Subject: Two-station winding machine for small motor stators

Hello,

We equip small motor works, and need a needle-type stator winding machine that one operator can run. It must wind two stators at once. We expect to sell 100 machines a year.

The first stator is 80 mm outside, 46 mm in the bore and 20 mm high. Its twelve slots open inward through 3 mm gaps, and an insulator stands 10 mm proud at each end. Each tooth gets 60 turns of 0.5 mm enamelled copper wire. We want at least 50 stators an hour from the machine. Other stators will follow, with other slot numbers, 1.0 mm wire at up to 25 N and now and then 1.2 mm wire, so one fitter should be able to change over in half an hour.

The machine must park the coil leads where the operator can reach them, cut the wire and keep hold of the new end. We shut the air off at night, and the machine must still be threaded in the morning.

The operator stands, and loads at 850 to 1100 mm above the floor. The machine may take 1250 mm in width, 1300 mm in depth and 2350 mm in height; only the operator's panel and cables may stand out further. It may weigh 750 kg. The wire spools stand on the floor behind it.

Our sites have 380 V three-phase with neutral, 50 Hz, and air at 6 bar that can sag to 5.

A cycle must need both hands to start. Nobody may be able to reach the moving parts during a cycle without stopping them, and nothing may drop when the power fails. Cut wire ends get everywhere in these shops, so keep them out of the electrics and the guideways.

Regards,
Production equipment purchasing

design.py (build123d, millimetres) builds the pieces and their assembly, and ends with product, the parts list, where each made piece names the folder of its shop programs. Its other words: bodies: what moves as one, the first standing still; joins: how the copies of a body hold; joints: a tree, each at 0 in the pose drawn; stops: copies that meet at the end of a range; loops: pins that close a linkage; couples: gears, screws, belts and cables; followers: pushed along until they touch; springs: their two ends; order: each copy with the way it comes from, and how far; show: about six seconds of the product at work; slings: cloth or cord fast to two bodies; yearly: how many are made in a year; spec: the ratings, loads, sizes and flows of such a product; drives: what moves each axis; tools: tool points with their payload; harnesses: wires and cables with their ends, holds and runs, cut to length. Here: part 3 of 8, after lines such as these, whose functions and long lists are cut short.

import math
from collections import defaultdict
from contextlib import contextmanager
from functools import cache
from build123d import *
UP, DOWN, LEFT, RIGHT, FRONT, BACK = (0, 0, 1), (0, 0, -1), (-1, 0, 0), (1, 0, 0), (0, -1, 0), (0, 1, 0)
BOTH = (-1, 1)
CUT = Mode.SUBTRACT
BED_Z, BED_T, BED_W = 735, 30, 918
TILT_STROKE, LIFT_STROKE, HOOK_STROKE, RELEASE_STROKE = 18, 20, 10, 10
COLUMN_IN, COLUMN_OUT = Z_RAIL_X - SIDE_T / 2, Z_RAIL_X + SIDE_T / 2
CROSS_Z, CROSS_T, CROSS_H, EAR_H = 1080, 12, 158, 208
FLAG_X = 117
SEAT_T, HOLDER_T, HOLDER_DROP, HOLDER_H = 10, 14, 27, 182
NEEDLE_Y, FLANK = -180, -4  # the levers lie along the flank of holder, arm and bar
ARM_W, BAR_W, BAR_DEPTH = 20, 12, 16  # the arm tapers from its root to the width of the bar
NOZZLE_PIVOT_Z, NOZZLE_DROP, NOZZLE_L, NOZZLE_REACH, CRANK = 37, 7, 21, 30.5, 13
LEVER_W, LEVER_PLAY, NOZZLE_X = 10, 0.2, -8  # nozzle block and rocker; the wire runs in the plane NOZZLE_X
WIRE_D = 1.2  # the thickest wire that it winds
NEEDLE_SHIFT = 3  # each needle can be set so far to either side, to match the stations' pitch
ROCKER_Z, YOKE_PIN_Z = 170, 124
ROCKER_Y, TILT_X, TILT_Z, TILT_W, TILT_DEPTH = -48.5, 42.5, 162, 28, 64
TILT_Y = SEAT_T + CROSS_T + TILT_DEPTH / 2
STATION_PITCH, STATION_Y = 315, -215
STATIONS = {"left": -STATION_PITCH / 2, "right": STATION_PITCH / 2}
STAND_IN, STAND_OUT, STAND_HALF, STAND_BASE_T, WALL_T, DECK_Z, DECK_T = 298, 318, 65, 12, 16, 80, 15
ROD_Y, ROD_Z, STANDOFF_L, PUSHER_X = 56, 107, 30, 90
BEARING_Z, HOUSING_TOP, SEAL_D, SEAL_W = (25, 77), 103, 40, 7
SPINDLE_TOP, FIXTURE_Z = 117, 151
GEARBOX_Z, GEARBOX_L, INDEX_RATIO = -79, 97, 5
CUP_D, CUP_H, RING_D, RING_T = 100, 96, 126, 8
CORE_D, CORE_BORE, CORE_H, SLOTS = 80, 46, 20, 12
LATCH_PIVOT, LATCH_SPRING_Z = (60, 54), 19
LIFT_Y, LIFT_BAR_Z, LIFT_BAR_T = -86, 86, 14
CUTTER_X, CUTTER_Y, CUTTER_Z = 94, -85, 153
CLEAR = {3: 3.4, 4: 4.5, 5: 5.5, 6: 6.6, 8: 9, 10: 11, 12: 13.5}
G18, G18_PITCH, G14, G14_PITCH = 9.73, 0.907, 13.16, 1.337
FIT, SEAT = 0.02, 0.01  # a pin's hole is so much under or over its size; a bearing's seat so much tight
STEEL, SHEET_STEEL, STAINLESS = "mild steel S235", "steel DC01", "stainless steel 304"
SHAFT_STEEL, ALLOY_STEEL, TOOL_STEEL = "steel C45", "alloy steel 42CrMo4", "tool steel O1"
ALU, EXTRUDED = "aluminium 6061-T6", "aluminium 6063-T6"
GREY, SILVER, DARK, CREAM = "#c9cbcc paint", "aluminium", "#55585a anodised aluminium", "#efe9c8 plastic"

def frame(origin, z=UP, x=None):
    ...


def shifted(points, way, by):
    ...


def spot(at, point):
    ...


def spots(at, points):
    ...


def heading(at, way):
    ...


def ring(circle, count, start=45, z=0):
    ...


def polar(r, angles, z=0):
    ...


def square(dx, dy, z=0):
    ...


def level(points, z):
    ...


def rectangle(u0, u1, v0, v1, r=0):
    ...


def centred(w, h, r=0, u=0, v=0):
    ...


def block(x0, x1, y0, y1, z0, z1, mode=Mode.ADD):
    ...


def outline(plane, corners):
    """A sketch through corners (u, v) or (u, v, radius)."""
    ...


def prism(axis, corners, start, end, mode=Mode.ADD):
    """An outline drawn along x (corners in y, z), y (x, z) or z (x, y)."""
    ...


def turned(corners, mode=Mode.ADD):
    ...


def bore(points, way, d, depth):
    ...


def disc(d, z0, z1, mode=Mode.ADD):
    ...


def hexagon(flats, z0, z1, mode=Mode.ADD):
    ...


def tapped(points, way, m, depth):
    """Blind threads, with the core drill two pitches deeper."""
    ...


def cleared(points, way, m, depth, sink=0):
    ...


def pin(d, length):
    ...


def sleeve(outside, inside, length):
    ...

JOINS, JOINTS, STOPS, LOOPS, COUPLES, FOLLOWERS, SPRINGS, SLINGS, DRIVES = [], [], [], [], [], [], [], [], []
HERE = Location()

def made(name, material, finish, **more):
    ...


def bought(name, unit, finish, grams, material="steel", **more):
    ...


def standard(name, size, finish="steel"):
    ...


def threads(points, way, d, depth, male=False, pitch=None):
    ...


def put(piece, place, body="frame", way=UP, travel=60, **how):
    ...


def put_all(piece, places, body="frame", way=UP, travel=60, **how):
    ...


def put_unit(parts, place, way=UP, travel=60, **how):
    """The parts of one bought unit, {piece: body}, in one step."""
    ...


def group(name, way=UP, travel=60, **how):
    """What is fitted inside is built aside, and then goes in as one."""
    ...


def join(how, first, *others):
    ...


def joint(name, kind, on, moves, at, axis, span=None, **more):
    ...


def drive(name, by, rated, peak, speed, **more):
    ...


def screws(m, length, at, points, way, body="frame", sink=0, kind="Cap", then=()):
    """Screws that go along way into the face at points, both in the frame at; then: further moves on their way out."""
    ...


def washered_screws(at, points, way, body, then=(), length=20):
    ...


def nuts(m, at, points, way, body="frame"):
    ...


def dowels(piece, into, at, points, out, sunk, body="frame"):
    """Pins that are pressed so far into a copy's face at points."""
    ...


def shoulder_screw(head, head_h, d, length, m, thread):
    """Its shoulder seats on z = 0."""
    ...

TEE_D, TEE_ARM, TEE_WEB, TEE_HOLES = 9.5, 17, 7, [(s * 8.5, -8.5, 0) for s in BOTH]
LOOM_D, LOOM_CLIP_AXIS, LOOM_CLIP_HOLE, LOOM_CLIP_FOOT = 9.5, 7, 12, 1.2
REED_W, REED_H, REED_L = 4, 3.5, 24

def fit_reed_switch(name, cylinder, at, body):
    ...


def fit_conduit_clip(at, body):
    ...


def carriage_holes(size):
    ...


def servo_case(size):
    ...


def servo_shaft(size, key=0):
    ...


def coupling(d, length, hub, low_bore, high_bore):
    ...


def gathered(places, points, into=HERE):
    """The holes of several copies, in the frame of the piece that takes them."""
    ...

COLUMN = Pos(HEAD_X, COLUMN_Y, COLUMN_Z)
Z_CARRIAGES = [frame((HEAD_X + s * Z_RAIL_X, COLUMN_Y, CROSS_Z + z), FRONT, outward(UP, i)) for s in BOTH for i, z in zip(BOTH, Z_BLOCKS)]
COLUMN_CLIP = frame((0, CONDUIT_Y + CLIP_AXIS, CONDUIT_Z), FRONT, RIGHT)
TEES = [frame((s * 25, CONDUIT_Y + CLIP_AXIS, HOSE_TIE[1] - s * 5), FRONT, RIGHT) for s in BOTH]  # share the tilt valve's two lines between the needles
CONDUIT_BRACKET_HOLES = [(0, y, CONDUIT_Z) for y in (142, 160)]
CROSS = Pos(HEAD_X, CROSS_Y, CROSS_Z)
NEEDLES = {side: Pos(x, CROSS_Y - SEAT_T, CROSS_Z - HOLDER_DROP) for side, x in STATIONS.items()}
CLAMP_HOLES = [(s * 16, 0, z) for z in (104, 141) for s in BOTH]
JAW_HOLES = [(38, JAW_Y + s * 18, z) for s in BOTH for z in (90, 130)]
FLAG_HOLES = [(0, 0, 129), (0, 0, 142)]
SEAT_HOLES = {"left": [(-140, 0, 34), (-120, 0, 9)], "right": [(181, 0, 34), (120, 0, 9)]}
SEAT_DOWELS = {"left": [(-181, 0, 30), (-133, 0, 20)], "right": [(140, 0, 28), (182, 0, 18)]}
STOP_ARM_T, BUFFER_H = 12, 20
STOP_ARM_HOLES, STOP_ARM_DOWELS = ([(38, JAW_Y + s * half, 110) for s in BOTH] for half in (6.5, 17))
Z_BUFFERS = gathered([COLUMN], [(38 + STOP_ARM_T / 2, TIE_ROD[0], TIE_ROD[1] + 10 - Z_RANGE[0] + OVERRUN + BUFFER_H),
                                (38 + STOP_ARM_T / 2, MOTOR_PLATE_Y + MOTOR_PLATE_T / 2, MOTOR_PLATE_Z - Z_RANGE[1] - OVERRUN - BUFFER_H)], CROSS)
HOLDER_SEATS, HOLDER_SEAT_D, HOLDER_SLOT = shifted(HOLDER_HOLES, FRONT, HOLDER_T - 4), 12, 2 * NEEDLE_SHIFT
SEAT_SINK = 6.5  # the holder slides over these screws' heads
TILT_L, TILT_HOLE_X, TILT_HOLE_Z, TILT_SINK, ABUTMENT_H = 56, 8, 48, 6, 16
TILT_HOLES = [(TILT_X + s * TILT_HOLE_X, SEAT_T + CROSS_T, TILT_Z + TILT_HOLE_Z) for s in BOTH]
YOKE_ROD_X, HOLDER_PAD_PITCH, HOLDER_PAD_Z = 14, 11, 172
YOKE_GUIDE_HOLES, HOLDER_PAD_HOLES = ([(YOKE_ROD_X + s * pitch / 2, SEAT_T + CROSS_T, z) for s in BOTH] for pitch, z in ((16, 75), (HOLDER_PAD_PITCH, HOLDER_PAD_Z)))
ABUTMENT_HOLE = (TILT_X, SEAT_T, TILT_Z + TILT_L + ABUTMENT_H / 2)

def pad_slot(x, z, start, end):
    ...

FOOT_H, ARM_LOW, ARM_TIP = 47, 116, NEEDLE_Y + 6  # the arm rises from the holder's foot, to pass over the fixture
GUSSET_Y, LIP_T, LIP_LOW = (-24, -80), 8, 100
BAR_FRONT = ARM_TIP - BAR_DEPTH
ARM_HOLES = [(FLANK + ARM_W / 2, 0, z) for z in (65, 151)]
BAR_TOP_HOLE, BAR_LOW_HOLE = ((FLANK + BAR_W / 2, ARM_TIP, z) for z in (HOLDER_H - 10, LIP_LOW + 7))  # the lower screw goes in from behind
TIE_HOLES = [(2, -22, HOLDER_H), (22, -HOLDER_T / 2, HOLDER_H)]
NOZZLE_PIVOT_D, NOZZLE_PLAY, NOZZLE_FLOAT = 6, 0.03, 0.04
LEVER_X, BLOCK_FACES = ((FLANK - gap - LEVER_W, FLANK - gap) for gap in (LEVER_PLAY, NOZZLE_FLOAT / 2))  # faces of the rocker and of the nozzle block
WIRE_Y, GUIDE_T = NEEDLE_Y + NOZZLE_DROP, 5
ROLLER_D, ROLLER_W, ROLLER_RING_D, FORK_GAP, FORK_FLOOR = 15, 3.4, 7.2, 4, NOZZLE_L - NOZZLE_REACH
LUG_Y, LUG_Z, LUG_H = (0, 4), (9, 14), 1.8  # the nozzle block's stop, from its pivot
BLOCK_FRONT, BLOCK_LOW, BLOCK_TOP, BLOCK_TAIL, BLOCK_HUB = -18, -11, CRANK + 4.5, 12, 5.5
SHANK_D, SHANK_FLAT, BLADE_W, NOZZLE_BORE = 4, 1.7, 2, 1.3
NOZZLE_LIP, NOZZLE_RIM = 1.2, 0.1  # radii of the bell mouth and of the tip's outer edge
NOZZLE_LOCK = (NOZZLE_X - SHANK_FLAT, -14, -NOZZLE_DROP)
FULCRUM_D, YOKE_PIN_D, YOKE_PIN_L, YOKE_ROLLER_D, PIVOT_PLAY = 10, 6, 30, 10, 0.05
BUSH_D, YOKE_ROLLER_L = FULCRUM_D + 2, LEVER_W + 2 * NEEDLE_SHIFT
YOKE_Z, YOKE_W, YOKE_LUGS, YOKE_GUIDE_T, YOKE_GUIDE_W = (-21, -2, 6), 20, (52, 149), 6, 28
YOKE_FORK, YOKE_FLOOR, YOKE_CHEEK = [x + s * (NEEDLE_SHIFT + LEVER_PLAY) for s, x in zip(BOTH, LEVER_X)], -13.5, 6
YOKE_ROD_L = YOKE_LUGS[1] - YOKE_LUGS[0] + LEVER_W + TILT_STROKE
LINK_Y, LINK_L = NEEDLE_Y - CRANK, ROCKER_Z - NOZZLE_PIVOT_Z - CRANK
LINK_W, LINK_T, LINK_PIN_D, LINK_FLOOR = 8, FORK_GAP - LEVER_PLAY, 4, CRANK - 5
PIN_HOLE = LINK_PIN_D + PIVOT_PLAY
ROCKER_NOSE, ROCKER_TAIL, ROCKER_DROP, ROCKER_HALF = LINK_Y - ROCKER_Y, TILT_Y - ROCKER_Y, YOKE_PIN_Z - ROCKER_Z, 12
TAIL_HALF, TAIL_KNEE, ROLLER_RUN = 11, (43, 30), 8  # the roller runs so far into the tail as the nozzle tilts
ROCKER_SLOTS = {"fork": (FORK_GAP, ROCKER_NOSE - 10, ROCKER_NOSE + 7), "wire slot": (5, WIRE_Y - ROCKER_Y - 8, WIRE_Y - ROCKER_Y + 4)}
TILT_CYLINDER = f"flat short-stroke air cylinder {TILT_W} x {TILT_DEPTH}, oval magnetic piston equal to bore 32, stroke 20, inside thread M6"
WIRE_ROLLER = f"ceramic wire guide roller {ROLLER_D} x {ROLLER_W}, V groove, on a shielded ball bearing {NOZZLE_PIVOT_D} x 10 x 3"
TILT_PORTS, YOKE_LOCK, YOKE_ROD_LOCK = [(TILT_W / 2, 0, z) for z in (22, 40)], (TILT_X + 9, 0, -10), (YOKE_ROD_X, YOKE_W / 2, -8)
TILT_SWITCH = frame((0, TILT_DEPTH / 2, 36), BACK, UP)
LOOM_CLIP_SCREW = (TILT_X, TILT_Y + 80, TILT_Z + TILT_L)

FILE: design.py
@made("Needle holder", "aluminium 7075-T6", DARK)
def make_needle_holder():
    with BuildPart() as part:
        prism("y", [(FLANK, 0, 3), (58, 0, 5), (58, FOOT_H, 2), (32, FOOT_H, 4.5), (32, HOLDER_H), (FLANK, HOLDER_H)], -HOLDER_T, 0)
        block(FLANK, 32, 0, SEAT_T, 160, HOLDER_H)  # this pad is screwed to the crossplate, so that the holder can't twist
        for x, seat, z in HOLDER_SEATS:  # stepped slots, in which the needles' pitch is matched to the stations'
            for across, floor in ((CLEAR[5], 0), (HOLDER_SEAT_D, seat)):
                prism("y", centred(across + HOLDER_SLOT, across, across / 2 - 0.05, x, z), -HOLDER_T, floor, CUT)
        cleared(ARM_HOLES, FRONT, 6, HOLDER_T, 6.5)
        tapped(shifted(HOLDER_PAD_HOLES, FRONT, CROSS_T), FRONT, 5, 13)
        tapped(TIE_HOLES[1:], DOWN, 4, 8.5)
    return part.part


@made("Needle arm", "aluminium 7075-T6", DARK)
def make_needle_arm():  # one plain blade, flush with the holder's top and with the bar
    root, lip = -HOLDER_T, ARM_TIP + LIP_T
    with BuildPart() as part:
        prism("x", [(root, FOOT_H), (root, HOLDER_H), (ARM_TIP, HOLDER_H), (ARM_TIP, LIP_LOW), (lip, LIP_LOW), (lip, ARM_LOW, 4.5), (GUSSET_Y[1], ARM_LOW, 60), (GUSSET_Y[0], FOOT_H, 10)], FLANK, FLANK + ARM_W)
        prism("z", [(FLANK + ARM_W, root), (FLANK + BAR_W, ARM_TIP), (FLANK + ARM_W, ARM_TIP)], FOOT_H, HOLDER_H, CUT)  # taper
        tapped(shifted(ARM_HOLES, FRONT, HOLDER_T), FRONT, 6, 14)
        tapped([BAR_TOP_HOLE], BACK, 5, 11)
        cleared([BAR_LOW_HOLE], BACK, 5, LIP_T)
        tapped(TIE_HOLES[:1], DOWN, 4, 8.5)
        tapped([(FLANK, ROCKER_Y, ROCKER_Z)], RIGHT, 6, 13)
    return part.part


@made("Arm tie", STAINLESS, "stainless steel")
def make_arm_tie():
    with BuildPart() as part:
        prism("z", [(-6, 0, 1), (32, 0, 1), (32, -HOLDER_T, 1), (8, -29, 1), (-6, -29, 1)], 0, 3)
        cleared(level(TIE_HOLES, 0), UP, 4, 3)
    return part.part


@made("Needle bar", ALLOY_STEEL, "#55585a blackened steel")
def make_needle_bar():
    with BuildPart() as part:
        prism("x", [(ARM_TIP, HOLDER_H), (BAR_FRONT, HOLDER_H, 5), (BAR_FRONT, NOZZLE_PIVOT_Z - 10, 4), (ARM_TIP, NOZZLE_PIVOT_Z - 10, 4)], FLANK, FLANK + BAR_W)
        with Locations((FLANK, NEEDLE_Y, NOZZLE_PIVOT_Z)):
            block(-LUG_H, 0, *LUG_Y, *LUG_Z)
        cleared([BAR_TOP_HOLE], FRONT, 5, BAR_DEPTH)
        tapped([BAR_LOW_HOLE], FRONT, 5, 10)
        bore([(FLANK, NEEDLE_Y, NOZZLE_PIVOT_Z)], RIGHT, 4, BAR_W)
    return part.part


@made("Wire guide", ALU, DARK)
def make_wire_guide():  # its roof holds the eyelet over the rocker's nose
    front, back, low, top = BAR_FRONT - GUIDE_T, WIRE_Y + 6, BAR_TOP_HOLE[2] - 8, HOLDER_H + GUIDE_T
    with BuildPart() as part:
        prism("x", [(BAR_FRONT, low), (BAR_FRONT, HOLDER_H, 4.5), (back, HOLDER_H), (back, top), (front, top, 2), (front, low)], NOZZLE_X - 6, FLANK + BAR_W)
        block(NOZZLE_X - 6, FLANK + 1, front, back, low, HOLDER_H, CUT)
        cleared(shifted([BAR_TOP_HOLE], FRONT, BAR_DEPTH), FRONT, 5, GUIDE_T)
        bore([(NOZZLE_X, WIRE_Y, top)], DOWN, 6.1, GUIDE_T)
    return part.part


@made("Nozzle block", ALLOY_STEEL, "bright steel")
def make_nozzle_block():  # level, its ear bears on the front of the bar's lug; tilted, its tail bears on the back
    ear, tail, top = LUG_Y[0], -LUG_Y[1], LUG_Z[1]
    with BuildPart() as part:
        prism("x", [(BLOCK_FRONT, BLOCK_LOW), (4, BLOCK_LOW), (BLOCK_TAIL, tail - 3, 1), (BLOCK_TAIL, tail), (BLOCK_HUB, tail, 3.1), (BLOCK_HUB, BLOCK_HUB, 2), (ear, BLOCK_HUB, 3.1), (ear, top),
                    (3 - CRANK, BLOCK_TOP, 4), (BLOCK_FRONT, BLOCK_TOP, 4.5)], *BLOCK_FACES)
        block(NOZZLE_X - FORK_GAP / 2, NOZZLE_X + FORK_GAP / 2, FORK_FLOOR, BLOCK_TAIL, BLOCK_LOW, BLOCK_TOP, CUT)  # fork for the roller
        block(NOZZLE_X - FORK_GAP / 2, NOZZLE_X + FORK_GAP / 2, BLOCK_FRONT, FORK_FLOOR, LINK_FLOOR, BLOCK_TOP, CUT)  # and for the link
        bore([(BLOCK_FACES[0], 0, 0)], RIGHT, NOZZLE_PIVOT_D + NOZZLE_PLAY, LEVER_W)
        bore([(BLOCK_FACES[0], -CRANK, CRANK)], RIGHT, LINK_PIN_D - FIT, LEVER_W)
        bore([(NOZZLE_X, BLOCK_FRONT, -NOZZLE_DROP)], BACK, SHANK_D, FORK_FLOOR - BLOCK_FRONT)  # reamed
        bore([(NOZZLE_X, *NOZZLE_LOCK[1:])], LEFT, 3, LEVER_W)
        bore([(NOZZLE_X, *NOZZLE_LOCK[1:])], RIGHT, 3, LEVER_W)
    return part.part


@bought("Wire roller", WIRE_ROLLER, "#e09060 plastic", 2, "alumina")
def make_wire_roller():  # with the bearing's outer ring and balls
    rim, root, half, inside = ROLLER_D / 2, NOZZLE_DROP - WIRE_D / 2 - 0.2, ROLLER_W / 2, ROLLER_RING_D / 2 + PIVOT_PLAY
    with BuildPart() as part:
        turned([(inside, -half), (rim, -half), (rim, 0.5 - half), (root, 0, 0.4), (rim, half - 0.5), (rim, half), (inside, half)])
    return part.part


@bought("Wire roller ring", WIRE_ROLLER, "steel", 0.4)
def make_wire_roller_ring():
    half = FORK_GAP / 2 - PIVOT_PLAY
    with BuildPart() as part:
        turned(rectangle(NOZZLE_PIVOT_D / 2, ROLLER_RING_D / 2, -half, half))
    return part.part


@bought("Nozzle", f"tungsten carbide winding nozzle, shank {SHANK_D} with a flat, oval blade {BLADE_W} x {SHANK_D}, {NOZZLE_L} long, polished bore {NOZZLE_BORE}, bell mouths radiused all round", "dark steel", 2.2, "tungsten carbide")
def make_nozzle():  # for wire to 1 mm; thicker wire takes another nozzle. Bore, bell, face and rim run into each other without an edge
    r, hole, shank = (SHANK_D - FIT) / 2, NOZZLE_BORE / 2, FORK_FLOOR - BLOCK_FRONT
    side_lip = BLADE_W / 2 - NOZZLE_RIM - FIT - hole
    with BuildPart() as part:
        with BuildSketch(Plane.XY.offset(shank)):
            SlotOverall(2 * r - FIT, BLADE_W, rotation=90)
        extrude(amount=NOZZLE_L - shank)
        fillet(part.edges().group_by(Axis.Z)[-1], NOZZLE_RIM)
        turned([(hole, 0, 0.8), (r, 0), (r, shank), (hole, shank)])
        block(-SHANK_D, -SHANK_FLAT, -r, r, 2, shank - 1.5, CUT)
        disc(NOZZLE_BORE, shank, NOZZLE_L - NOZZLE_LIP, CUT)
        for inward, rise, _ in polar(1, range(0, 91, 15)):  # the oval bell; at the sides its radius is about 0.2
            with BuildSketch(Plane.XY.offset(NOZZLE_L - NOZZLE_LIP * (1 - rise))):
                Ellipse(hole + NOZZLE_LIP * (1 - inward), hole + side_lip * (1 - inward) ** 2, rotation=90)
        loft(mode=CUT)
    return part.part


@made("Tilt rocker", "aluminium 7075-T6", DARK)
def make_tilt_rocker():  # its tail is cranked down to the yoke, and open, so the needle comes off the roller toward the front
    tip, end, jaw, root = ROCKER_NOSE - 5, ROCKER_TAIL + 6, (YOKE_ROLLER_D + PIVOT_PLAY) / 2, ROCKER_TAIL - YOKE_ROLLER_D / 2 - ROLLER_RUN
    upper, lower = ([(tip, s * 5.5, 4), (s * 5.5, s * ROCKER_HALF, 10), (knee, ROCKER_DROP + s * TAIL_HALF, 10),
                     (end, ROCKER_DROP + s * TAIL_HALF, 3), (end, ROCKER_DROP + s * jaw, 1), (root, ROCKER_DROP + s * jaw, 4.5)] for s, knee in zip((1, -1), TAIL_KNEE))
    with BuildPart() as part:
        prism("x", upper + lower[::-1], *LEVER_X)
        bore([(LEVER_X[0], 0, 0)], RIGHT, BUSH_D, LEVER_W)
        bore([(LEVER_X[0], ROCKER_NOSE, 0)], RIGHT, LINK_PIN_D - FIT, LEVER_W)
        for width, *span in ROCKER_SLOTS.values():
            prism("z", rectangle(NOZZLE_X - width / 2, NOZZLE_X + width / 2, *span, 1.8), -ROCKER_HALF, ROCKER_HALF, CUT)
    return part.part


@bought("Rocker bush", f"wrapped bush {FULCRUM_D} x {BUSH_D} x {LEVER_W}, PTFE lined", "bronze", 2.7, "bronze")
def make_rocker_bush():
    return sleeve(BUSH_D + 2 * FIT, FULCRUM_D + PIVOT_PLAY, LEVER_W)


@bought("Yoke roller", f"hardened steel bush DIN 179 A, {YOKE_PIN_D} x {YOKE_ROLLER_D} x {YOKE_ROLLER_L}", "ground steel", 6)
def make_yoke_roller():  # rolls in the rocker's tail, wherever the needle is set
    return sleeve(YOKE_ROLLER_D, YOKE_PIN_D + NOZZLE_PLAY, YOKE_ROLLER_L)


@bought("Yoke pin", f"hardened and ground parallel pin ISO 8734, {YOKE_PIN_D} x {YOKE_PIN_L}", "steel", 6.6)
def make_yoke_pin():
    return pin(YOKE_PIN_D, YOKE_PIN_L)


@bought("Link pin", f"hardened and ground parallel pin ISO 8734, {LINK_PIN_D} x {LEVER_W}", "steel", 1)
def make_link_pin():
    return pin(LINK_PIN_D, LEVER_W)


@made("Tilt link", SHAFT_STEEL, "blackened steel")
def make_tilt_link():  # lies in the forks of rocker and nozzle block, in the wire's plane
    r = LINK_W / 2
    with BuildPart() as part:
        prism("x", rectangle(-r, r, -r, LINK_L + r, r - 0.1), -LINK_T / 2, LINK_T / 2)
        bore([(LINK_T / 2, 0, z) for z in (0, LINK_L)], LEFT, PIN_HOLE, LINK_T)
    return part.part


@made("Tilt yoke", ALU, SILVER)
def make_tilt_yoke():
    (low, seat, top), outside = YOKE_Z, YOKE_FORK[0] - YOKE_CHEEK
    with BuildPart() as part:
        block(outside, TILT_X + 9, -YOKE_W / 2, YOKE_W / 2, low, seat)
        block(outside, YOKE_ROD_X + 10, -YOKE_W / 2, YOKE_W / 2, seat, top)
        block(*YOKE_FORK, -YOKE_W / 2, YOKE_W / 2, YOKE_FLOOR, top, CUT)  # fork for the roller
        bore([(YOKE_ROD_X, 0, low)], UP, FULCRUM_D + FIT, top - low)
        bore([(outside, 0, 0)], RIGHT, YOKE_PIN_D - FIT, YOKE_ROD_X - outside)
        cleared([(TILT_X, 0, low)], UP, 6, seat - low)
        bore([YOKE_LOCK], LEFT, 4, 9)
        bore([YOKE_ROD_LOCK], FRONT, 4, YOKE_W / 2)
    return part.part


@made("Yoke guide", ALU, SILVER)
def make_yoke_guide():  # its two bushes take the yoke's moment off the cylinder's rod
    back, (low, high), tip = SEAT_T + CROSS_T, YOKE_LUGS, TILT_Y + YOKE_W / 2
    web, top = back + YOKE_GUIDE_T, HOLDER_PAD_Z + 8
    lugs = [corner for z in YOKE_LUGS for corner in ((web, z, 6.5), (tip, z), (tip, z + LEVER_W), (web, z + LEVER_W, 6.5))]
    with BuildPart() as part:
        prism("x", [(back, low), *lugs[1:], (web, top), (back, top)], YOKE_ROD_X - YOKE_GUIDE_W / 2, YOKE_ROD_X + YOKE_GUIDE_W / 2)
        bore([(YOKE_ROD_X, TILT_Y, low)], UP, BUSH_D, high + LEVER_W - low)
        cleared(YOKE_GUIDE_HOLES, BACK, 5, YOKE_GUIDE_T)
        pad_slot(YOKE_ROD_X, HOLDER_PAD_Z, back, web)
    return part.part


@bought("Yoke rod", f"hardened and ground linear shaft {FULCRUM_D} h6 x {YOKE_ROD_L}", "chrome", 77)
def make_yoke_rod():
    return pin(FULCRUM_D, YOKE_ROD_L)


@made("Tilt abutment", ALU, SILVER)
def make_tilt_abutment():  # takes the cylinder's thrust off its screws; its tail carries the clip of hoses and switch cable
    (x, y, z), (_, clip_y, low) = ABUTMENT_HOLE, LOOM_CLIP_SCREW
    back, end, thin = y + CROSS_T, clip_y + 8, 8
    with BuildPart() as part:
        prism("x", [(back, low), (end, low), (end, low + thin, 2), (clip_y - 15, low + thin, 10), (TILT_Y, low + ABUTMENT_H), (back, low + ABUTMENT_H)], x - TILT_W / 2, x + TILT_W / 2)
        tapped([(x, back, z)], BACK, 5, 15)
        bore([LOOM_CLIP_SCREW], UP, 4, thin)
    return part.part


@bought("Pivot screw", f"hardened precision shoulder screw {NOZZLE_PIVOT_D} x {LEVER_W + NOZZLE_FLOAT}, M4, low head", "steel", 4, threads=threads([(0, 0, 0)], DOWN, 4, 9, True))
def make_pivot_screw():
    return shoulder_screw(10, 2, NOZZLE_PIVOT_D, LEVER_W + NOZZLE_FLOAT, 4, 9)


@bought("Fulcrum screw", f"hardened precision shoulder screw {FULCRUM_D} x 10.4, M6, low head", "steel", 13, threads=threads([(0, 0, 0)], DOWN, 6, 11, True))
def make_fulcrum_screw():
    return shoulder_screw(16, 3, FULCRUM_D, LEVER_W + 2 * LEVER_PLAY, 6, 11)


@bought("Tilt cylinder", TILT_CYLINDER, SILVER, 250, "aluminium", threads=threads(TILT_PORTS, LEFT, 5, 5))
def make_tilt_cylinder():  # flat, to pass between the yoke's guide and the column's sensor
    half = TILT_DEPTH / 2
    with BuildPart() as part:
        prism("z", centred(TILT_W, TILT_DEPTH, 1), 0, TILT_L)
        disc(12.05, 0, 45, CUT)
        bore(TILT_PORTS, LEFT, 5, 5)
        for s in BOTH:
            cleared([(k * TILT_HOLE_X, s * half, TILT_HOLE_Z) for k in BOTH], (0, -s, 0), 5, half, TILT_SINK)
            block(-REED_W / 2, REED_W / 2, s * half, s * (half - REED_H), 0, TILT_L, CUT)  # sensor groove
    return part.part


@bought("Tilt cylinder rod", TILT_CYLINDER, "stainless steel", 41, threads=threads([(0, 0, -22)], UP, 6, 10))
def make_tilt_cylinder_rod():  # 19 of its 20 out
    with BuildPart() as part:
        disc(12, -22, 25)
        disc(6, -22, -12, CUT)
    return part.part


@bought("Rod extension", "floating rod coupler M6 x 18, male 8 and male 26, 0.5 of offset, steel", "blackened steel", 27,
        threads=threads([(0, 0, 0)], DOWN, 6, 26, True) + threads([(0, 0, 18)], UP, 6, 8, True))
def make_rod_extension():
    with BuildPart() as part:
        hexagon(13, 0, 18)
        disc(6, -26, 26)
    return part.part

def fit_needle(side, at):
    rod, rocker, link, nozzle, roller = (f"{side} {name}" for name in ("tilt", "rocker", "link", "nozzle", "wire roller"))
    pivot, fulcrum, yoke = (at * Pos(0, y, z) for y, z in ((NEEDLE_Y, NOZZLE_PIVOT_Z), (ROCKER_Y, ROCKER_Z), (TILT_Y, YOKE_PIN_Z)))
    screw_seat, bush_seat, outward_turn = frame((FLANK, 0, 0), LEFT), frame((LEVER_X[1], 0, 0), LEFT), Rot(0, 0, 180 * (side == "left"))
    dowels("Small dowel", "Crossplate-1", CROSS, SEAT_DOWELS[side], FRONT, 7, "head")
    put(f"{side.title()} holder seat", CROSS, "head", FRONT)
    screws(6, 16, CROSS, shifted(SEAT_HOLES[side], FRONT, SEAT_T), BACK, "head", SEAT_SINK)
    with group(f"{side} needle", FRONT, 80):
        put("Needle holder", at, "head")
        put("Needle arm", at, "head", FRONT, 20)
        screws(6, 20, at, ARM_HOLES, FRONT, "head", 6.5)
        put("Arm tie", at * Pos(0, 0, HOLDER_H), "head")
        screws(4, 10, at, shifted(TIE_HOLES, UP, 3), DOWN, "head")
        bar = put("Needle bar", at, "head", FRONT)
        screws(5, 16, at, shifted([BAR_LOW_HOLE], BACK, LIP_T), FRONT, "head")
        guide = put("Wire guide", at, "head", FRONT, 30)
        join("glue", put("Wire eyelet", at * Pos(NOZZLE_X, WIRE_Y, HOLDER_H + GUIDE_T), "head", UP, 10), guide)
        screws(5, 30, at, shifted([BAR_TOP_HOLE], FRONT, BAR_DEPTH + GUIDE_T), BACK, "head")
        with group(f"{side} levers", LEFT, 20):
            nose = put("Nozzle block", pivot, nozzle)
            put("Nozzle", pivot * frame((NOZZLE_X, FORK_FLOOR, -NOZZLE_DROP), FRONT, RIGHT), nozzle, FRONT, 20)
            screws(3, 4, pivot, shifted([NOZZLE_LOCK], LEFT, 4), RIGHT, nozzle, kind="Set")
            put("Tilt link", at * Pos(NOZZLE_X, LINK_Y, ROCKER_Z - LINK_L), link, UP, 20)
            dowels("Link pin", nose, pivot, [(BLOCK_FACES[0], -CRANK, CRANK)], LEFT, LEVER_W, nozzle)
            lever = put("Tilt rocker", fulcrum, rocker, UP, 20)
            join("press", lever, put("Rocker bush", fulcrum * bush_seat, rocker, LEFT, 15))
            dowels("Link pin", lever, fulcrum, [(LEVER_X[0], ROCKER_NOSE, 0)], LEFT, LEVER_W, rocker)
        put("Fulcrum screw", fulcrum * screw_seat, "head", LEFT, 25)
        put_unit({"Wire roller": roller, "Wire roller ring": "head"}, pivot * frame((NOZZLE_X, 0, 0), LEFT), BACK, 25)
        put("Pivot screw", pivot * screw_seat, "head", LEFT, 22)
    washered_screws(at, HOLDER_SEATS, BACK, "head", [(0, -3, 0), (10, 0, 0), (0, -200, 0)])
    with group(f"{side} yoke guide", BACK):
        guide = put("Yoke guide", at, "head")
        join("press", guide, *[put("Rocker bush", at * Pos(YOKE_ROD_X, TILT_Y, z), "head", way, 15) for z, way in zip(YOKE_LUGS, (DOWN, UP))])
    screws(5, 16, at, shifted(YOKE_GUIDE_HOLES, BACK, YOKE_GUIDE_T), FRONT, "head")
    washered_screws(at, shifted(HOLDER_PAD_HOLES, BACK, YOKE_GUIDE_T), FRONT, "head", length=30)
    upright = at * Pos(TILT_X, TILT_Y, TILT_Z)
    barrel = upright * outward_turn
    with group(f"{side} tilt cylinder", BACK, 25):
        cylinder = put_unit({"Tilt cylinder": "head", "Tilt cylinder rod": rod}, barrel)
        put_all("Small throttle elbow", [frame(p, heading(barrel, RIGHT), BACK) for p in spots(barrel, TILT_PORTS)], "head", heading(barrel, RIGHT), 10)
        fit_reed_switch(rod, cylinder[0], upright * TILT_SWITCH, "head")
        put("Rod extension", yoke * Pos(TILT_X, 0, YOKE_Z[1]), rod, DOWN, 15)
        with group(f"{side} yoke", DOWN, 45):
            fork = put("Tilt yoke", yoke, rod)
            put("Yoke roller", yoke * Pos(NEEDLE_SHIFT, 0, 0) * bush_seat, rod, UP, 15)
            join("press", fork, put("Yoke pin", yoke * frame((YOKE_FORK[0] - YOKE_CHEEK, 0, 0), RIGHT), rod, LEFT, YOKE_PIN_L + 2))
        nuts(6, yoke, [(TILT_X, 0, YOKE_Z[0])], DOWN, rod)
        screws(4, 8, yoke, shifted([YOKE_LOCK], RIGHT, 2), LEFT, rod)
    put("Yoke rod", at * Pos(YOKE_ROD_X, TILT_Y, YOKE_LUGS[0] - TILT_STROKE), rod, DOWN, YOKE_ROD_L)
    screws(4, 5, yoke, [YOKE_ROD_LOCK], FRONT, rod, kind="Set")
    screws(5, 65, at, shifted(TILT_HOLES, BACK, TILT_DEPTH), FRONT, "head", TILT_SINK)
    with group(f"{side} abutment", UP, 20):
        put("Tilt abutment", at, "head")
        clip = at * Pos(*LOOM_CLIP_SCREW) * outward_turn * frame((LOOM_CLIP_HOLE, 0, 0), DOWN, LEFT)
        fitted(f"{side} loom clip", "Loom clip", clip, "head", DOWN, 15)
        screws(4, 8, clip, [(LOOM_CLIP_HOLE, 0, LOOM_CLIP_FOOT)], DOWN, "head")
    screws(5, 25, at, [ABUTMENT_HOLE], BACK, "head", kind="Button")
    joint(rod, "slide", "head", rod, spot(barrel, (0, 0, 0)), UP, (0, TILT_STROKE))
    STOPS.extend({"joint": rod, "at": end, "between": [nose, bar]} for end in (0, TILT_STROKE))
    joint(rocker, "hinge", "head", rocker, spot(fulcrum, (NOZZLE_X, 0, 0)), RIGHT)
    joint(link, "hinge", rocker, link, spot(at, (NOZZLE_X, LINK_Y, ROCKER_Z)), RIGHT)
    for name in (nozzle, roller):
        joint(name, "hinge", "head", name, spot(pivot, (NOZZLE_X, 0, 0)), RIGHT)
    LOOPS.append({"between": [rocker, rod], "type": "slot", "at": spot(yoke, (NOZZLE_X, 0, 0)), "axis": RIGHT, "along": BACK})
    LOOPS.append({"between": [link, nozzle], "at": spot(at, (NOZZLE_X, LINK_Y, ROCKER_Z - LINK_L)), "axis": RIGHT})
    drive(rod, cylinder, 415, 480, 100)  # bore 32 at 6 bar


def fit_head():
    with group("head", path=[(0.5, 0, 0), (0, -170, 0)]):
        put("Crossplate", CROSS, "head")
        put("Belt clamp", CROSS, "head", BACK)
        for holes, length in ((CLAMP_HOLES[:2], 20), (CLAMP_HOLES[2:], 16)):
            screws(6, length, CROSS, holes, BACK, "head", 6.5)
        dowels("Dowel", "Belt clamp-1", CROSS, STOP_ARM_DOWELS, RIGHT, 8, "head")
        with group("stop arm", RIGHT, 20):
            put("Stop arm", CROSS, "head")
            for seat, way in zip(Z_BUFFERS, (DOWN, UP)):
                put("Stop buffer", CROSS * frame(seat, way), "head", way, 15)
        screws(5, 16, CROSS, shifted(STOP_ARM_HOLES, RIGHT, STOP_ARM_T), LEFT, "head", 3.5)
        for side, at in NEEDLES.items():
            fit_needle(side, at)
    screws(4, 12, HERE, shifted(gathered(Z_CARRIAGES, carriage_holes(15)), FRONT, CROSS_T), BACK, "head", 4.5)
    put("Belt clamp plate", CROSS, "head", path=[(-10, 0, 0), (0, 50, 0), (0, 0, -30), (0, 100, 0)])
    for holes, way_out in ((JAW_HOLES[::2], [(0, 0, -120), (0, -150, 0)]), (JAW_HOLES[1::2], [(60, 0, 0), (0, 200, 0)])):
        screws(4, 20, CROSS, holes, LEFT, "head", then=way_out)
    for s in BOTH:
        put("Sensor flag", CROSS * Pos(s * FLAG_X, 0, 0), "head", UP, 200)
        screws(3, 16, CROSS * Pos(s * FLAG_X, 0, 0), FLAG_HOLES, BACK, "head", 3.5, then=[(0, -4, 0), (-s * 20, 0, 0), (0, -220, 0)])
    with group("conduit bracket", BACK):
        put("Conduit bracket", COLUMN, "column")
        fit_conduit_clip(COLUMN * COLUMN_CLIP, "column")
        for at in TEES:
            put("Hose tee", COLUMN * at, "column", FRONT, 20)
            screws(3, 10, COLUMN * at, level(TEE_HOLES, TEE_WEB), DOWN, "column")
    for s in BOTH:
        screws(4, 10, COLUMN, shifted(CONDUIT_BRACKET_HOLES, RIGHT, s * (COLUMN_OUT + 3)), (-s, 0, 0), "column", kind="Button")


# ======== Station stand
# Its frame: the origin on the bed, midway between the spindles.

STAND = Pos(0, STATION_Y, BED_Z)
SPINDLES = [Pos(x, 0, 0) for x in STATIONS.values()]
WALL_Y, WALL_TOP = STAND_HALF - WALL_T / 2, DECK_Z - DECK_T
STAND_BOLTS = square(560, 152)
STAND_DOWELS, WALL_DOWELS = [(s * 250, 0, 0) for s in BOTH], [(s * 220, s * WALL_Y, 0) for s in BOTH]
DOWEL_SLOT_L = 9  # the stand's second dowel only sets its angle, so its hole is a slot
DECK_HOLES = [(x, s * WALL_Y, DECK_Z) for x in (-250, 0, 250) for s in BOTH]
END_HOLES = [(0, s * WALL_Y, 38) for s in BOTH]
HOUSING_HOLES = ring(86, 4, z=DECK_Z)
MOUNT_HOLES = square(112, 60, -BED_T)
PUSHER_T, PAD_W, PAD_Z = 14, 30, (10, 31)  # heights from the rods
LIFT_HOLES = [(s * 17, -STAND_HALF, z) for s in BOTH for z in (27, 52)]
LIFT_PORTS = [(-46.5, LIFT_Y, z) for z in (32, 54)]
LIFT_PLATE_HOLES = [(s * 18, LIFT_Y, LIFT_BAR_Z) for s in BOTH]
CUTTERS = [at * Pos(CUTTER_X, CUTTER_Y, LIFT_BAR_Z + LIFT_BAR_T) for at in SPINDLES]
FOOT_T, TOE_T, TOE_L, TOE_SLOT, POST_CLAMP_SINK = 10, 8, 28, 5, 3
FOOT_HOLES = [(s * 13, -16, 0) for s in BOTH]
SPARE_TAPS = (-7.5, 7.5)
POST_CLAMP_HOLES = [(0, -FOOT_T, z) for z in (19, 38)]
HOOK_W, HOOK_H, HOOK_PLAY, HOOK_ROOT, HOOK_TOE, HOOK_NOTCH, HOOK_HEEL = 8, 10, 0.1, 7, 11, 7, 15
POST_T, ANVIL_FLANGE, ANVIL_NOSE, ANVIL_BACK, ANVIL_H = 12, 22, 56, 17, 28
HOOK_WAY, HEEL_ROOM = (-7, HOOK_HEEL + 2.5, -7, 7), POST_T + HOOK_STROKE + 1  # in the post and in the anvil's flange
GRIP_X, GRIP_D, GRIP_STEP, GRIP_COLLAR = 10, 6, 52, 1.5
GRIP_TRAVEL, GRIP_GIVE = 6, 4.5  # how far the gripper goes out with the hook, and how far it can part from the toe
GRIP_RELIEF_D, GRIP_RELIEF_W = 5.5, 1.5  # lets the collar seat on the anvil's step
GRIP_SEAT = GRIP_STEP - GRIP_TRAVEL - GRIP_COLLAR
GRIP_SPRING_D, GRIP_WIRE, GRIP_FREE, GRIP_COILS = 9.2, 1.7, 39, 12  # shot-peened; it presses with 110 N when shut and 177 N when open
CHANNEL_X, CHANNEL_Z = (HOOK_W + HOOK_PLAY) / 2, (HOOK_H + HOOK_PLAY) / 2
BLADE_T, BLADE_EDGE, BLADE_LAND, BLADE_BEVEL = 3, ANVIL_NOSE + 1.5, 0.25, 3.5
CUTTER_SLOT, FACE_PLATE_CIRCLE, FACE_PLATE_BAY = (10, 122), 50, 14
BLADE_HOLES = [(-CHANNEL_X, y, z) for y, z in ((31, -9.5), (46, 9.5))]
CYLINDER_L, CYLINDER_HOLES = 54, square(32.5, 32.5)  # ISO cylinder 32
CYLINDER_PORTS = [(23.5, 0, -8.2), (23.5, 0, 8.2 - CYLINDER_L)]
COMPACT_SWITCH, LIFT_SWITCH = frame((6, -23.5, 6 - CYLINDER_L), FRONT, DOWN), frame((-46.5, LIFT_Y + 14, 20), LEFT, DOWN)
COMPACT, GUIDED = "short-stroke air cylinder, bore 32, stroke 10, through-bolted, rod tapped M8", f"guided air cylinder 25 x {LIFT_STROKE}, two guide rods"
INDEX_SERVO, GEARBOX = "AC servo motor 80 flange, 230 V 0.75 kW, 2.39 N m, 3000 rpm, plain shaft, absolute encoder", f"planetary gearbox 90, ratio {INDEX_RATIO}, 130 N m, plain output shaft, clamp hub 19"
ANGULAR = "angular contact bearing 7206, 30 x 62 x 16, 40 deg"


@made("Stand base", STEEL, "chrome")
def make_stand_base():
    with BuildPart() as part:
        block(-STAND_OUT, STAND_OUT, -90, 86, 0, STAND_BASE_T)
        bore(gathered(SPINDLES, [(0, 0, 0)]), UP, 64, STAND_BASE_T)
        cleared(level(STAND_BOLTS, STAND_BASE_T), DOWN, 8, STAND_BASE_T, 8)
        bore(level(DECK_HOLES, 0), UP, 6, STAND_BASE_T)
        bore(STAND_DOWELS[:1] + WALL_DOWELS, UP, 6 + FIT, STAND_BASE_T)
        prism("z", centred(DOWEL_SLOT_L, 6 + FIT, 2, STAND_DOWELS[1][0]), 0, STAND_BASE_T, CUT)
    return part.part


@made("Stand wall", STEEL, "chrome")
def make_stand_wall():
    with BuildPart() as part:
        block(-STAND_IN, STAND_IN, -STAND_HALF, WALL_T - STAND_HALF, STAND_BASE_T, WALL_TOP)
        cleared(DECK_HOLES, DOWN, 6, DECK_Z)
        bore(WALL_DOWELS, UP, 6 - FIT, DECK_Z)
        bore(gathered(SPINDLES, LIFT_HOLES), BACK, 5, WALL_T)
        for s in BOTH:
            tapped(shifted(END_HOLES[:1], RIGHT, s * STAND_IN), (-s, 0, 0), 8, 16)
    return part.part


@made("Deck", STEEL, "chrome")
def make_deck():
    with BuildPart() as part:
        block(-STAND_IN, STAND_IN, -STAND_HALF, STAND_HALF, WALL_TOP, DECK_Z)
        bore(gathered(SPINDLES, [(0, 0, DECK_Z)]), DOWN, 76, DECK_T)
        bore(gathered(SPINDLES, HOUSING_HOLES), DOWN, 5, DECK_T)
        cleared(DECK_HOLES, DOWN, 6, DECK_T, 6.5)
        bore(level(WALL_DOWELS, WALL_TOP), UP, 6 + FIT, 9)
    return part.part


@made("Stand end", STEEL, "chrome")
def make_stand_end():
    thick = STAND_OUT - STAND_IN
    with BuildPart() as part:
        block(0, thick, -82, 66, STAND_BASE_T, ROD_Z + 24)
        cleared(END_HOLES, RIGHT, 8, thick, 8.5)
        bore([(0, s * ROD_Y, ROD_Z) for s in BOTH], RIGHT, 14, thick)
        tapped([(0, u - ROD_Y, v + ROD_Z) for u, v, _ in CYLINDER_HOLES], RIGHT, 5, 13)
    return part.part


# ======== Spindles and index drives
# Their frame: the origin on the bed, on the spindle's axis.

@made("Spindle housing", SHAFT_STEEL, "blackened steel")
def make_spindle_housing():
    low, high = BEARING_Z
    with BuildPart() as part:
        turned([(31, low), (37, low), (38 - FIT / 2, low + 1), (38 - FIT / 2, DECK_Z), (48, DECK_Z), (48, DECK_Z + 12), (37, DECK_Z + 12), (37, HOUSING_TOP),
                (32, HOUSING_TOP), (31, HOUSING_TOP - 1), (31, high), (28, high), (28, low + 16), (31, low + 16)])  # housing seats 7206
        cleared(HOUSING_HOLES, UP, 5, 12)
    return part.part


@made("Spindle", SHAFT_STEEL, "ground steel", threads=threads([(0, 0, 12)], UP, 30, 13, True, 1.5))
def make_spindle():
    shoulder, seat, spigot = BEARING_Z[1] + 16, 15 + SEAT / 2, 10 - FIT / 2
    with BuildPart() as part:
        turned([(0, -16), (9, -16), (9.5, -15.5), (9.5, 12), (14, 12), (15, 13), (15, BEARING_Z[0] + 3), (seat, BEARING_Z[0] + 3), (seat, shoulder), (SEAL_D / 2 - 1, shoulder),
                (SEAL_D / 2, shoulder + 2.5), (SEAL_D / 2, HOUSING_TOP + 2), (32, HOUSING_TOP + 2), (32, SPINDLE_TOP), (spigot, SPINDLE_TOP), (spigot, SPINDLE_TOP + 5), (9, SPINDLE_TOP + 6), (0, SPINDLE_TOP + 6)])  # shaft seats 7206, thread M30 x 1.5
        bore(ring(FACE_PLATE_CIRCLE, 4, 0, SPINDLE_TOP), DOWN, 6, 12)
    return part.part


@made("Bearing spacer", SHAFT_STEEL, "ground steel")
def make_bearing_spacer():
    return sleeve(38, 30.1, BEARING_Z[1] - BEARING_Z[0] - 16)


@bought("Spindle bearing outer", ANGULAR, "steel", 105)
def make_spindle_bearing_outer():
    with BuildPart() as part:
        turned([(25, 0), (31, 0), (31, 16), (27, 16), (27, 8), (25, 4)])
    return part.part


@bought("Spindle bearing inner", ANGULAR, "steel", 95)
def make_spindle_bearing_inner():  # with its row of balls as a ring
    with BuildPart() as part:
        turned([(15, 0), (20, 0), (20, 4), (24.95, 4), (26.95, 8), (24.95, 12), (20, 12), (20, 16), (15, 16)])
    return part.part


@bought("Spindle seal", f"rotary shaft seal {SEAL_D} x 62 x {SEAL_W}, type A, nbr", "black rubber", 16, "rubber nbr")
def make_spindle_seal():  # keeps grease in and scraps of wire out; its closed side lies on z = 0
    lip, rim = SEAL_D / 2, 31 + FIT
    with BuildPart() as part:
        turned([(lip + 1, 0), (rim, 0), (rim, SEAL_W - 1), (rim - 0.5, SEAL_W), (rim - 2, SEAL_W), (rim - 2, 2), (lip + 2.5, 2), (lip + 3, SEAL_W - 1, 1), (lip + 1, SEAL_W - 1), (lip, SEAL_W - 2), (lip, SEAL_W - 2.3), (lip + 1, 2)])
    return part.part


@bought("Spindle lock nut", "precision lock nut M30 x 1.5, 45 x 12, radial screws", "blackened steel", 78, threads=threads([(0, 0, 0)], UP, 30, 12, pitch=1.5))
def make_spindle_lock_nut():
    with BuildPart() as part:
        turned([(15, 0), (22.5, 0), (22.5, 11), (20, 12), (15, 12)])
        with PolarLocations(22.5, 4):
            Box(4, 5, 30, mode=CUT)
    return part.part


@bought("Spindle coupling", "bellows coupling 30 N m, 55 x 69, clamp hubs, bores 22 and 19", SILVER, 345, "aluminium")
def make_spindle_coupling():
    return coupling(55, 69, 27, 22, 19)


@made("Gearbox mount", ALU, SILVER)
def make_gearbox_mount():
    with BuildPart() as part:
        block(-65, 65, -46, 46, -BED_T - 12, -BED_T)
        block(-46, 46, -46, 46, GEARBOX_Z, -BED_T)
        disc(80, GEARBOX_Z, -BED_T, CUT)  # planetary square 90 mount
        tapped(ring(100, 4, z=GEARBOX_Z), UP, 6, 14)
        cleared(MOUNT_HOLES, DOWN, 8, 12)
        bore([(18, -46, -48)], BACK, 16, 30)  # way for the key to the coupling's clamp screw
    return part.part


@bought("Gearbox", GEARBOX, "steel", 2540, threads=threads(ring(90, 4, z=-GEARBOX_L), UP, 6, 14))
def make_gearbox():
    with BuildPart() as part:
        prism("z", centred(90, 90, 7), -8, 0)
        disc(86, -GEARBOX_L, 0)
        disc(80 - FIT, 0, 10)
        prism("z", centred(90, 90, 7), -GEARBOX_L, 22 - GEARBOX_L)
        cleared(ring(100, 4), DOWN, 6, 8)
        bore(ring(90, 4, z=-GEARBOX_L), UP, 6, 14)
        disc(70, -GEARBOX_L, 4 - GEARBOX_L, CUT)  # servo 80 input
        disc(36.1, -GEARBOX_L, 10, CUT)
    return part.part


@bought("Gearbox shaft", GEARBOX, "steel", 540)
def make_gearbox_shaft():
    with BuildPart() as part:
        disc(36, -50, 10)
        disc(22, 10, 48)
        disc(18.5, -50, -29, CUT)
    return part.part


@bought("Gearbox hub", GEARBOX, "steel", 320)
def make_gearbox_hub():
    with BuildPart() as part:
        disc(36, 5 - GEARBOX_L, -51)
        disc(18, -51, -30)  # sun wheel
        disc(19, -GEARBOX_L, 42 - GEARBOX_L, CUT)
    return part.part


@bought("Index servo", INDEX_SERVO, "black paint", 2088, "aluminium and steel")
def make_index_servo():
    return servo_case(80)


@bought("Index servo shaft", INDEX_SERVO, "steel", 312)
def make_index_servo_shaft():
    return servo_shaft(80)


@made("Face plate", SHAFT_STEEL, "chrome")
def make_face_plate():
    z = SPINDLE_TOP
    with BuildPart() as part:
        turned([(10, z), (64, z), (64, z + 7), (63, z + 8), (38, z + 8), (38, FIXTURE_Z), (15 - FIT / 2, FIXTURE_Z), (15 - FIT / 2, FIXTURE_Z + 3), (14, FIXTURE_Z + 4), (10, FIXTURE_Z + 4)])
        with BuildSketch(Plane.XY.offset(z + FACE_PLATE_BAY)):  # bays for the screws' heads
            with PolarLocations(35, 4):
                SlotCenterToCenter(20, 13)
        extrude(amount=FIXTURE_Z - z, mode=CUT)
        cleared(ring(FACE_PLATE_CIRCLE, 4, 0, z), UP, 6, FACE_PLATE_BAY)
        tapped(ring(56, 4, z=FIXTURE_Z), DOWN, 5, 12)
    return part.part


# ======== Fixtures
# Their frame: the origin in the middle of the cup's underside. Latch parts are drawn for the +x side.

NEST_TOP = CUP_H + RING_T
CORE_TOP = NEST_TOP + 0.8  # the core stands proud, so the jaws bear on it and not on the ring, even if it is a lamination short
NEST_R, NEST_LEAD, NEST_LEAD_ANGLE, NEST_SPIGOT_R, NEST_SPIGOT_H, NEST_PLAY = CORE_D / 2 + 0.05, 2.5, 30, 42, 1.2, 0.1  # the ring leads the core in and the cup locates it
CUP_FLAT, CUP_WINDOW, SIGHT_SLOT, SIGHT_ANGLES = 48, (-20.5, 20.5, 35, 87), (-2.5, 2.5, 38, 82), (38, 142, 218, 322)
SPRING_SEATS, SPRING_D, SPRING_WIRE, SPRING_FREE, SPRING_COILS = (45, 73), 7.2, 1.1, 32.5, 10  # each jaw presses with 48 N
CLEVIS_SIZE, CLEVIS_PLAY = 30, 0.4  # the flat on the cup is so much higher than the clevis
CLEVIS_HOLES = [(CUP_FLAT + 20, s * 10, LATCH_PIVOT[1] + s * 9) for s in BOTH]
LEAD_PINS = [p for turn in (0, 180) for r, angles in ((57, (25, 58, 90, 122, 155)), (47, (72, 108))) for p in polar(r, [a + turn for a in angles], CUP_H)]
RING_HOLES = ring(92, 4, z=NEST_TOP)
KEY_ANGLE, KEY_TIP, KEY_Z, KEY_L = -15, 38.5, NEST_TOP - RING_T / 2, 24  # the core meets the key while still in the lead-in
NEST_KEY = Rot(0, 0, KEY_ANGLE) * frame((KEY_TIP, 0, KEY_Z), RIGHT)
JAW_T, JAW_W, JAW_SINK, JAW_TIP, JAW_HEEL = 7, 12, 4, 38.3, (65, CORE_TOP - 3)
JAW_SCREW = (LATCH_PIVOT[0], 0, CORE_TOP + JAW_T)
STATOR = f"stator core {CORE_D} x {CORE_BORE} x {CORE_H}, {SLOTS} slots, with end insulators"


@made("Fixture cup", ALU, "#b4b3aa anodised aluminium")
def make_fixture_cup():
    spigot, top, seat = NEST_SPIGOT_R - NEST_PLAY, CUP_H + NEST_SPIGOT_H - 0.1, CORE_TOP - CORE_H
    with BuildPart() as part:
        turned([(15, 0), (44, 0), (44, 6), (CUP_D / 2, 6), (CUP_D / 2, CUP_H), (spigot, CUP_H), (spigot, top), (NEST_R + 0.3, top), (NEST_R, top - 0.5), (NEST_R, seat), (38, seat), (38, 10), (15, 10)])
        prism("y", rectangle(*CUP_WINDOW, 4.5), -CUP_D, CUP_D, CUT)  # windows
        for turn in SIGHT_ANGLES:
            extrude(outline(Plane.YZ.rotated((0, 0, turn)), rectangle(*SIGHT_SLOT, 2.4)), amount=CUP_D, mode=CUT)
        for at in (HERE, Rot(0, 0, 180)):
            inward = heading(at, LEFT)
            with Locations(at * Pos(CUP_FLAT + 5, 0, LATCH_PIVOT[1])):
                Box(10, 40, CLEVIS_SIZE + CLEVIS_PLAY, mode=CUT)
            bore(spots(at, CLEVIS_HOLES), inward, 4, 34)
            bore([spot(at, (CUP_D / 2, 0, LATCH_SPRING_Z))], inward, SPRING_D + 0.3, CUP_D / 2 - SPRING_SEATS[0])
        cleared(ring(56, 4), UP, 5, 10)
        tapped(level(RING_HOLES, CUP_H), DOWN, 3, 9.5)
    return part.part


@made("Nest ring", ALU, "#c4c3bb anodised aluminium")
def make_nest_ring():
    throat = NEST_R + NEST_PLAY
    mouth, recess = throat + NEST_LEAD * math.tan(math.radians(NEST_LEAD_ANGLE)), CUP_H + NEST_SPIGOT_H
    with BuildPart() as part:
        turned([(NEST_SPIGOT_R, CUP_H), (RING_D / 2, CUP_H), (RING_D / 2, NEST_TOP, 1), (mouth, NEST_TOP), (throat, NEST_TOP - NEST_LEAD), (throat, recess), (NEST_SPIGOT_R, recess)])
        bore([NEST_KEY.position], heading(NEST_KEY, UP), 4 - FIT, RING_D / 2)
        for s in BOTH:
            prism("z", centred(30, 14, 3, s * 66), CUP_H - 1, NEST_TOP + 1, CUT)  # ways for the latches
        bore(LEAD_PINS, UP, 3 - FIT, RING_T)
        with Locations(*RING_HOLES):
            CounterSinkHole(CLEAR[3] / 2, 3.36, counter_sink_angle=90)
    return part.part


@bought("Lead pin", "hardened and ground parallel pin ISO 8734, 3 x 30", "steel", 1.7)
def make_lead_pin():
    return pin(3, 30)


@bought("Nest key", f"hardened and ground parallel pin ISO 8734, 4 x {KEY_L}", "steel", 2.4)
def make_nest_key():
    return pin(4, KEY_L)


@standard("Latch pin", "ISO2338 4x30")
def make_latch_pin():
    return pin(4, 30)


@made("Latch clevis", ALU, "#b4b3aa anodised aluminium")
def make_latch_clevis():
    (x, z), half = LATCH_PIVOT, CLEVIS_SIZE / 2
    with BuildPart() as part:
        block(CUP_FLAT, CUP_FLAT + 17, -half, half, z - half, z + half)
        block(CUP_FLAT + 4, CUP_FLAT + 17, -5.1, 5.1, z - half, z + half, CUT)
        bore([(x, -half, z)], BACK, 4 - FIT, CLEVIS_SIZE)
        cleared(CLEVIS_HOLES, LEFT, 4, 20, 7.5)
    return part.part


@made("Latch", ALLOY_STEEL, "dark steel")
def make_latch():
    with BuildPart() as part:
        prism("y", [(55, CORE_TOP), (65, CORE_TOP), (65, 52, 4), (78, 36, 4), (78, -20, 3), (70, -20, 1), (70, 33, 4), (55, 48, 4)], -5, 5)
        tapped(level([JAW_SCREW], CORE_TOP), DOWN, 4, 9)
        bore([(LATCH_PIVOT[0], -5, LATCH_PIVOT[1])], BACK, PIN_HOLE, 10)
        bore([(70, 0, LATCH_SPRING_Z)], RIGHT, SPRING_D + 0.3, SPRING_SEATS[1] - 70)
    return part.part


@made("Latch jaw", ALLOY_STEEL, "bright steel")
def make_latch_jaw():  # changed with the size of the stator; its heel keeps it from turning
    top, (x, z) = CORE_TOP + JAW_T, JAW_HEEL
    with BuildPart() as part:
        prism("y", [(JAW_TIP, CORE_TOP), (JAW_TIP, CORE_TOP + 2), (43, top), (x + 3, top, 1), (x + 3, z), (x, z), (x, CORE_TOP)], -JAW_W / 2, JAW_W / 2)
        cleared([JAW_SCREW], DOWN, 4, JAW_T, JAW_SINK)
    return part.part


@made("Latch spring", "spring steel", "steel")
def make_latch_spring():
    return sleeve(SPRING_D, SPRING_D - 2 * SPRING_WIRE, SPRING_SEATS[1] - SPRING_SEATS[0])


def stator_teeth(outside, z0, z1):
    with BuildSketch(Plane.XY.offset(z0)) as section:
        Circle(outside / 2)
        Circle(35, mode=CUT)
        Circle(CORE_BORE / 2 + 2)
        with PolarLocations(30, SLOTS, 180 / SLOTS):
            Rectangle(12, 5)
        with PolarLocations(CORE_BORE / 2, SLOTS):
            Rectangle(6, 3, mode=CUT)
        Circle(CORE_BORE / 2, mode=CUT)
    extrude(section.sketch, amount=z1 - z0)


@bought("Stator core", STATOR, "dark steel", 330, "electrical steel", prop=True)
def make_stator_core():
    with BuildPart() as part:
        stator_teeth(CORE_D, 0, CORE_H)
        with Locations(Rot(0, 0, KEY_ANGLE)):  # key groove, behind a tooth
            block(KEY_TIP - 0.2, CORE_D, -2.05, 2.05, 0, CORE_H, CUT)
    return part.part


@bought("Stator insulator", STATOR, "#f4f2dc plastic", 7, "PA6", prop=True)
def make_stator_insulator():
    with BuildPart() as part:
        stator_teeth(74, 0, 10)
        turned(rectangle(CORE_BORE / 2 + 1.5, 35.5, 2, 10), CUT)  # room for the coils' ends
        with Locations((0, 0, 8)):
            with PolarLocations(36, SLOTS):
                Box(5, 5, 8, mode=CUT)
    return part.part


# ======== Latch release

@bought("Compact cylinder", COMPACT, SILVER, 261, "aluminium", threads=threads(CYLINDER_PORTS, LEFT, G18, 7, pitch=G18_PITCH))
def make_compact_cylinder():  # its front face on z = 0, ports toward +x
    with BuildPart() as part:
        prism("z", centred(47, 47, 5), -CYLINDER_L, 0)
        with Locations(*[Rot(0, 0, a) * Pos(23.5, s * 6, -CYLINDER_L / 2) for a in (90, 180, 270) for s in BOTH]):  # sensor grooves
            Box(7, 4, CYLINDER_L, mode=CUT)
        bore(CYLINDER_HOLES, DOWN, 5.2, CYLINDER_L)
        bore(level(CYLINDER_HOLES, -CYLINDER_L), UP, 9.5, 5)
        turned(rectangle(12, 16, -CYLINDER_L, 1.5 - CYLINDER_L), CUT)
        disc(12.05, -40, 0, CUT)
        bore(CYLINDER_PORTS, LEFT, G18, 7)
    return part.part


@bought("Compact cylinder rod", COMPACT, "stainless steel", 38, threads=threads([(0, 0, 7)], DOWN, 8, 14))
def make_compact_cylinder_rod():
    with BuildPart() as part:
        disc(12, -40, 7)
        disc(8, -7, 7, CUT)
        for s in BOTH:  # spanner flats
            block(s * 5, s * 6, -6, 6, 2, 7, CUT)
    return part.part


@made("Cylinder standoff", STAINLESS, "stainless steel")
def make_cylinder_standoff():
    return sleeve(10, CLEAR[5], STANDOFF_L)


@bought("Rod bush", "wrapped bush 12 x 14 x 20", "bronze", 6, "bronze")
def make_rod_bush():
    return sleeve(14.04, 12.05, 20)
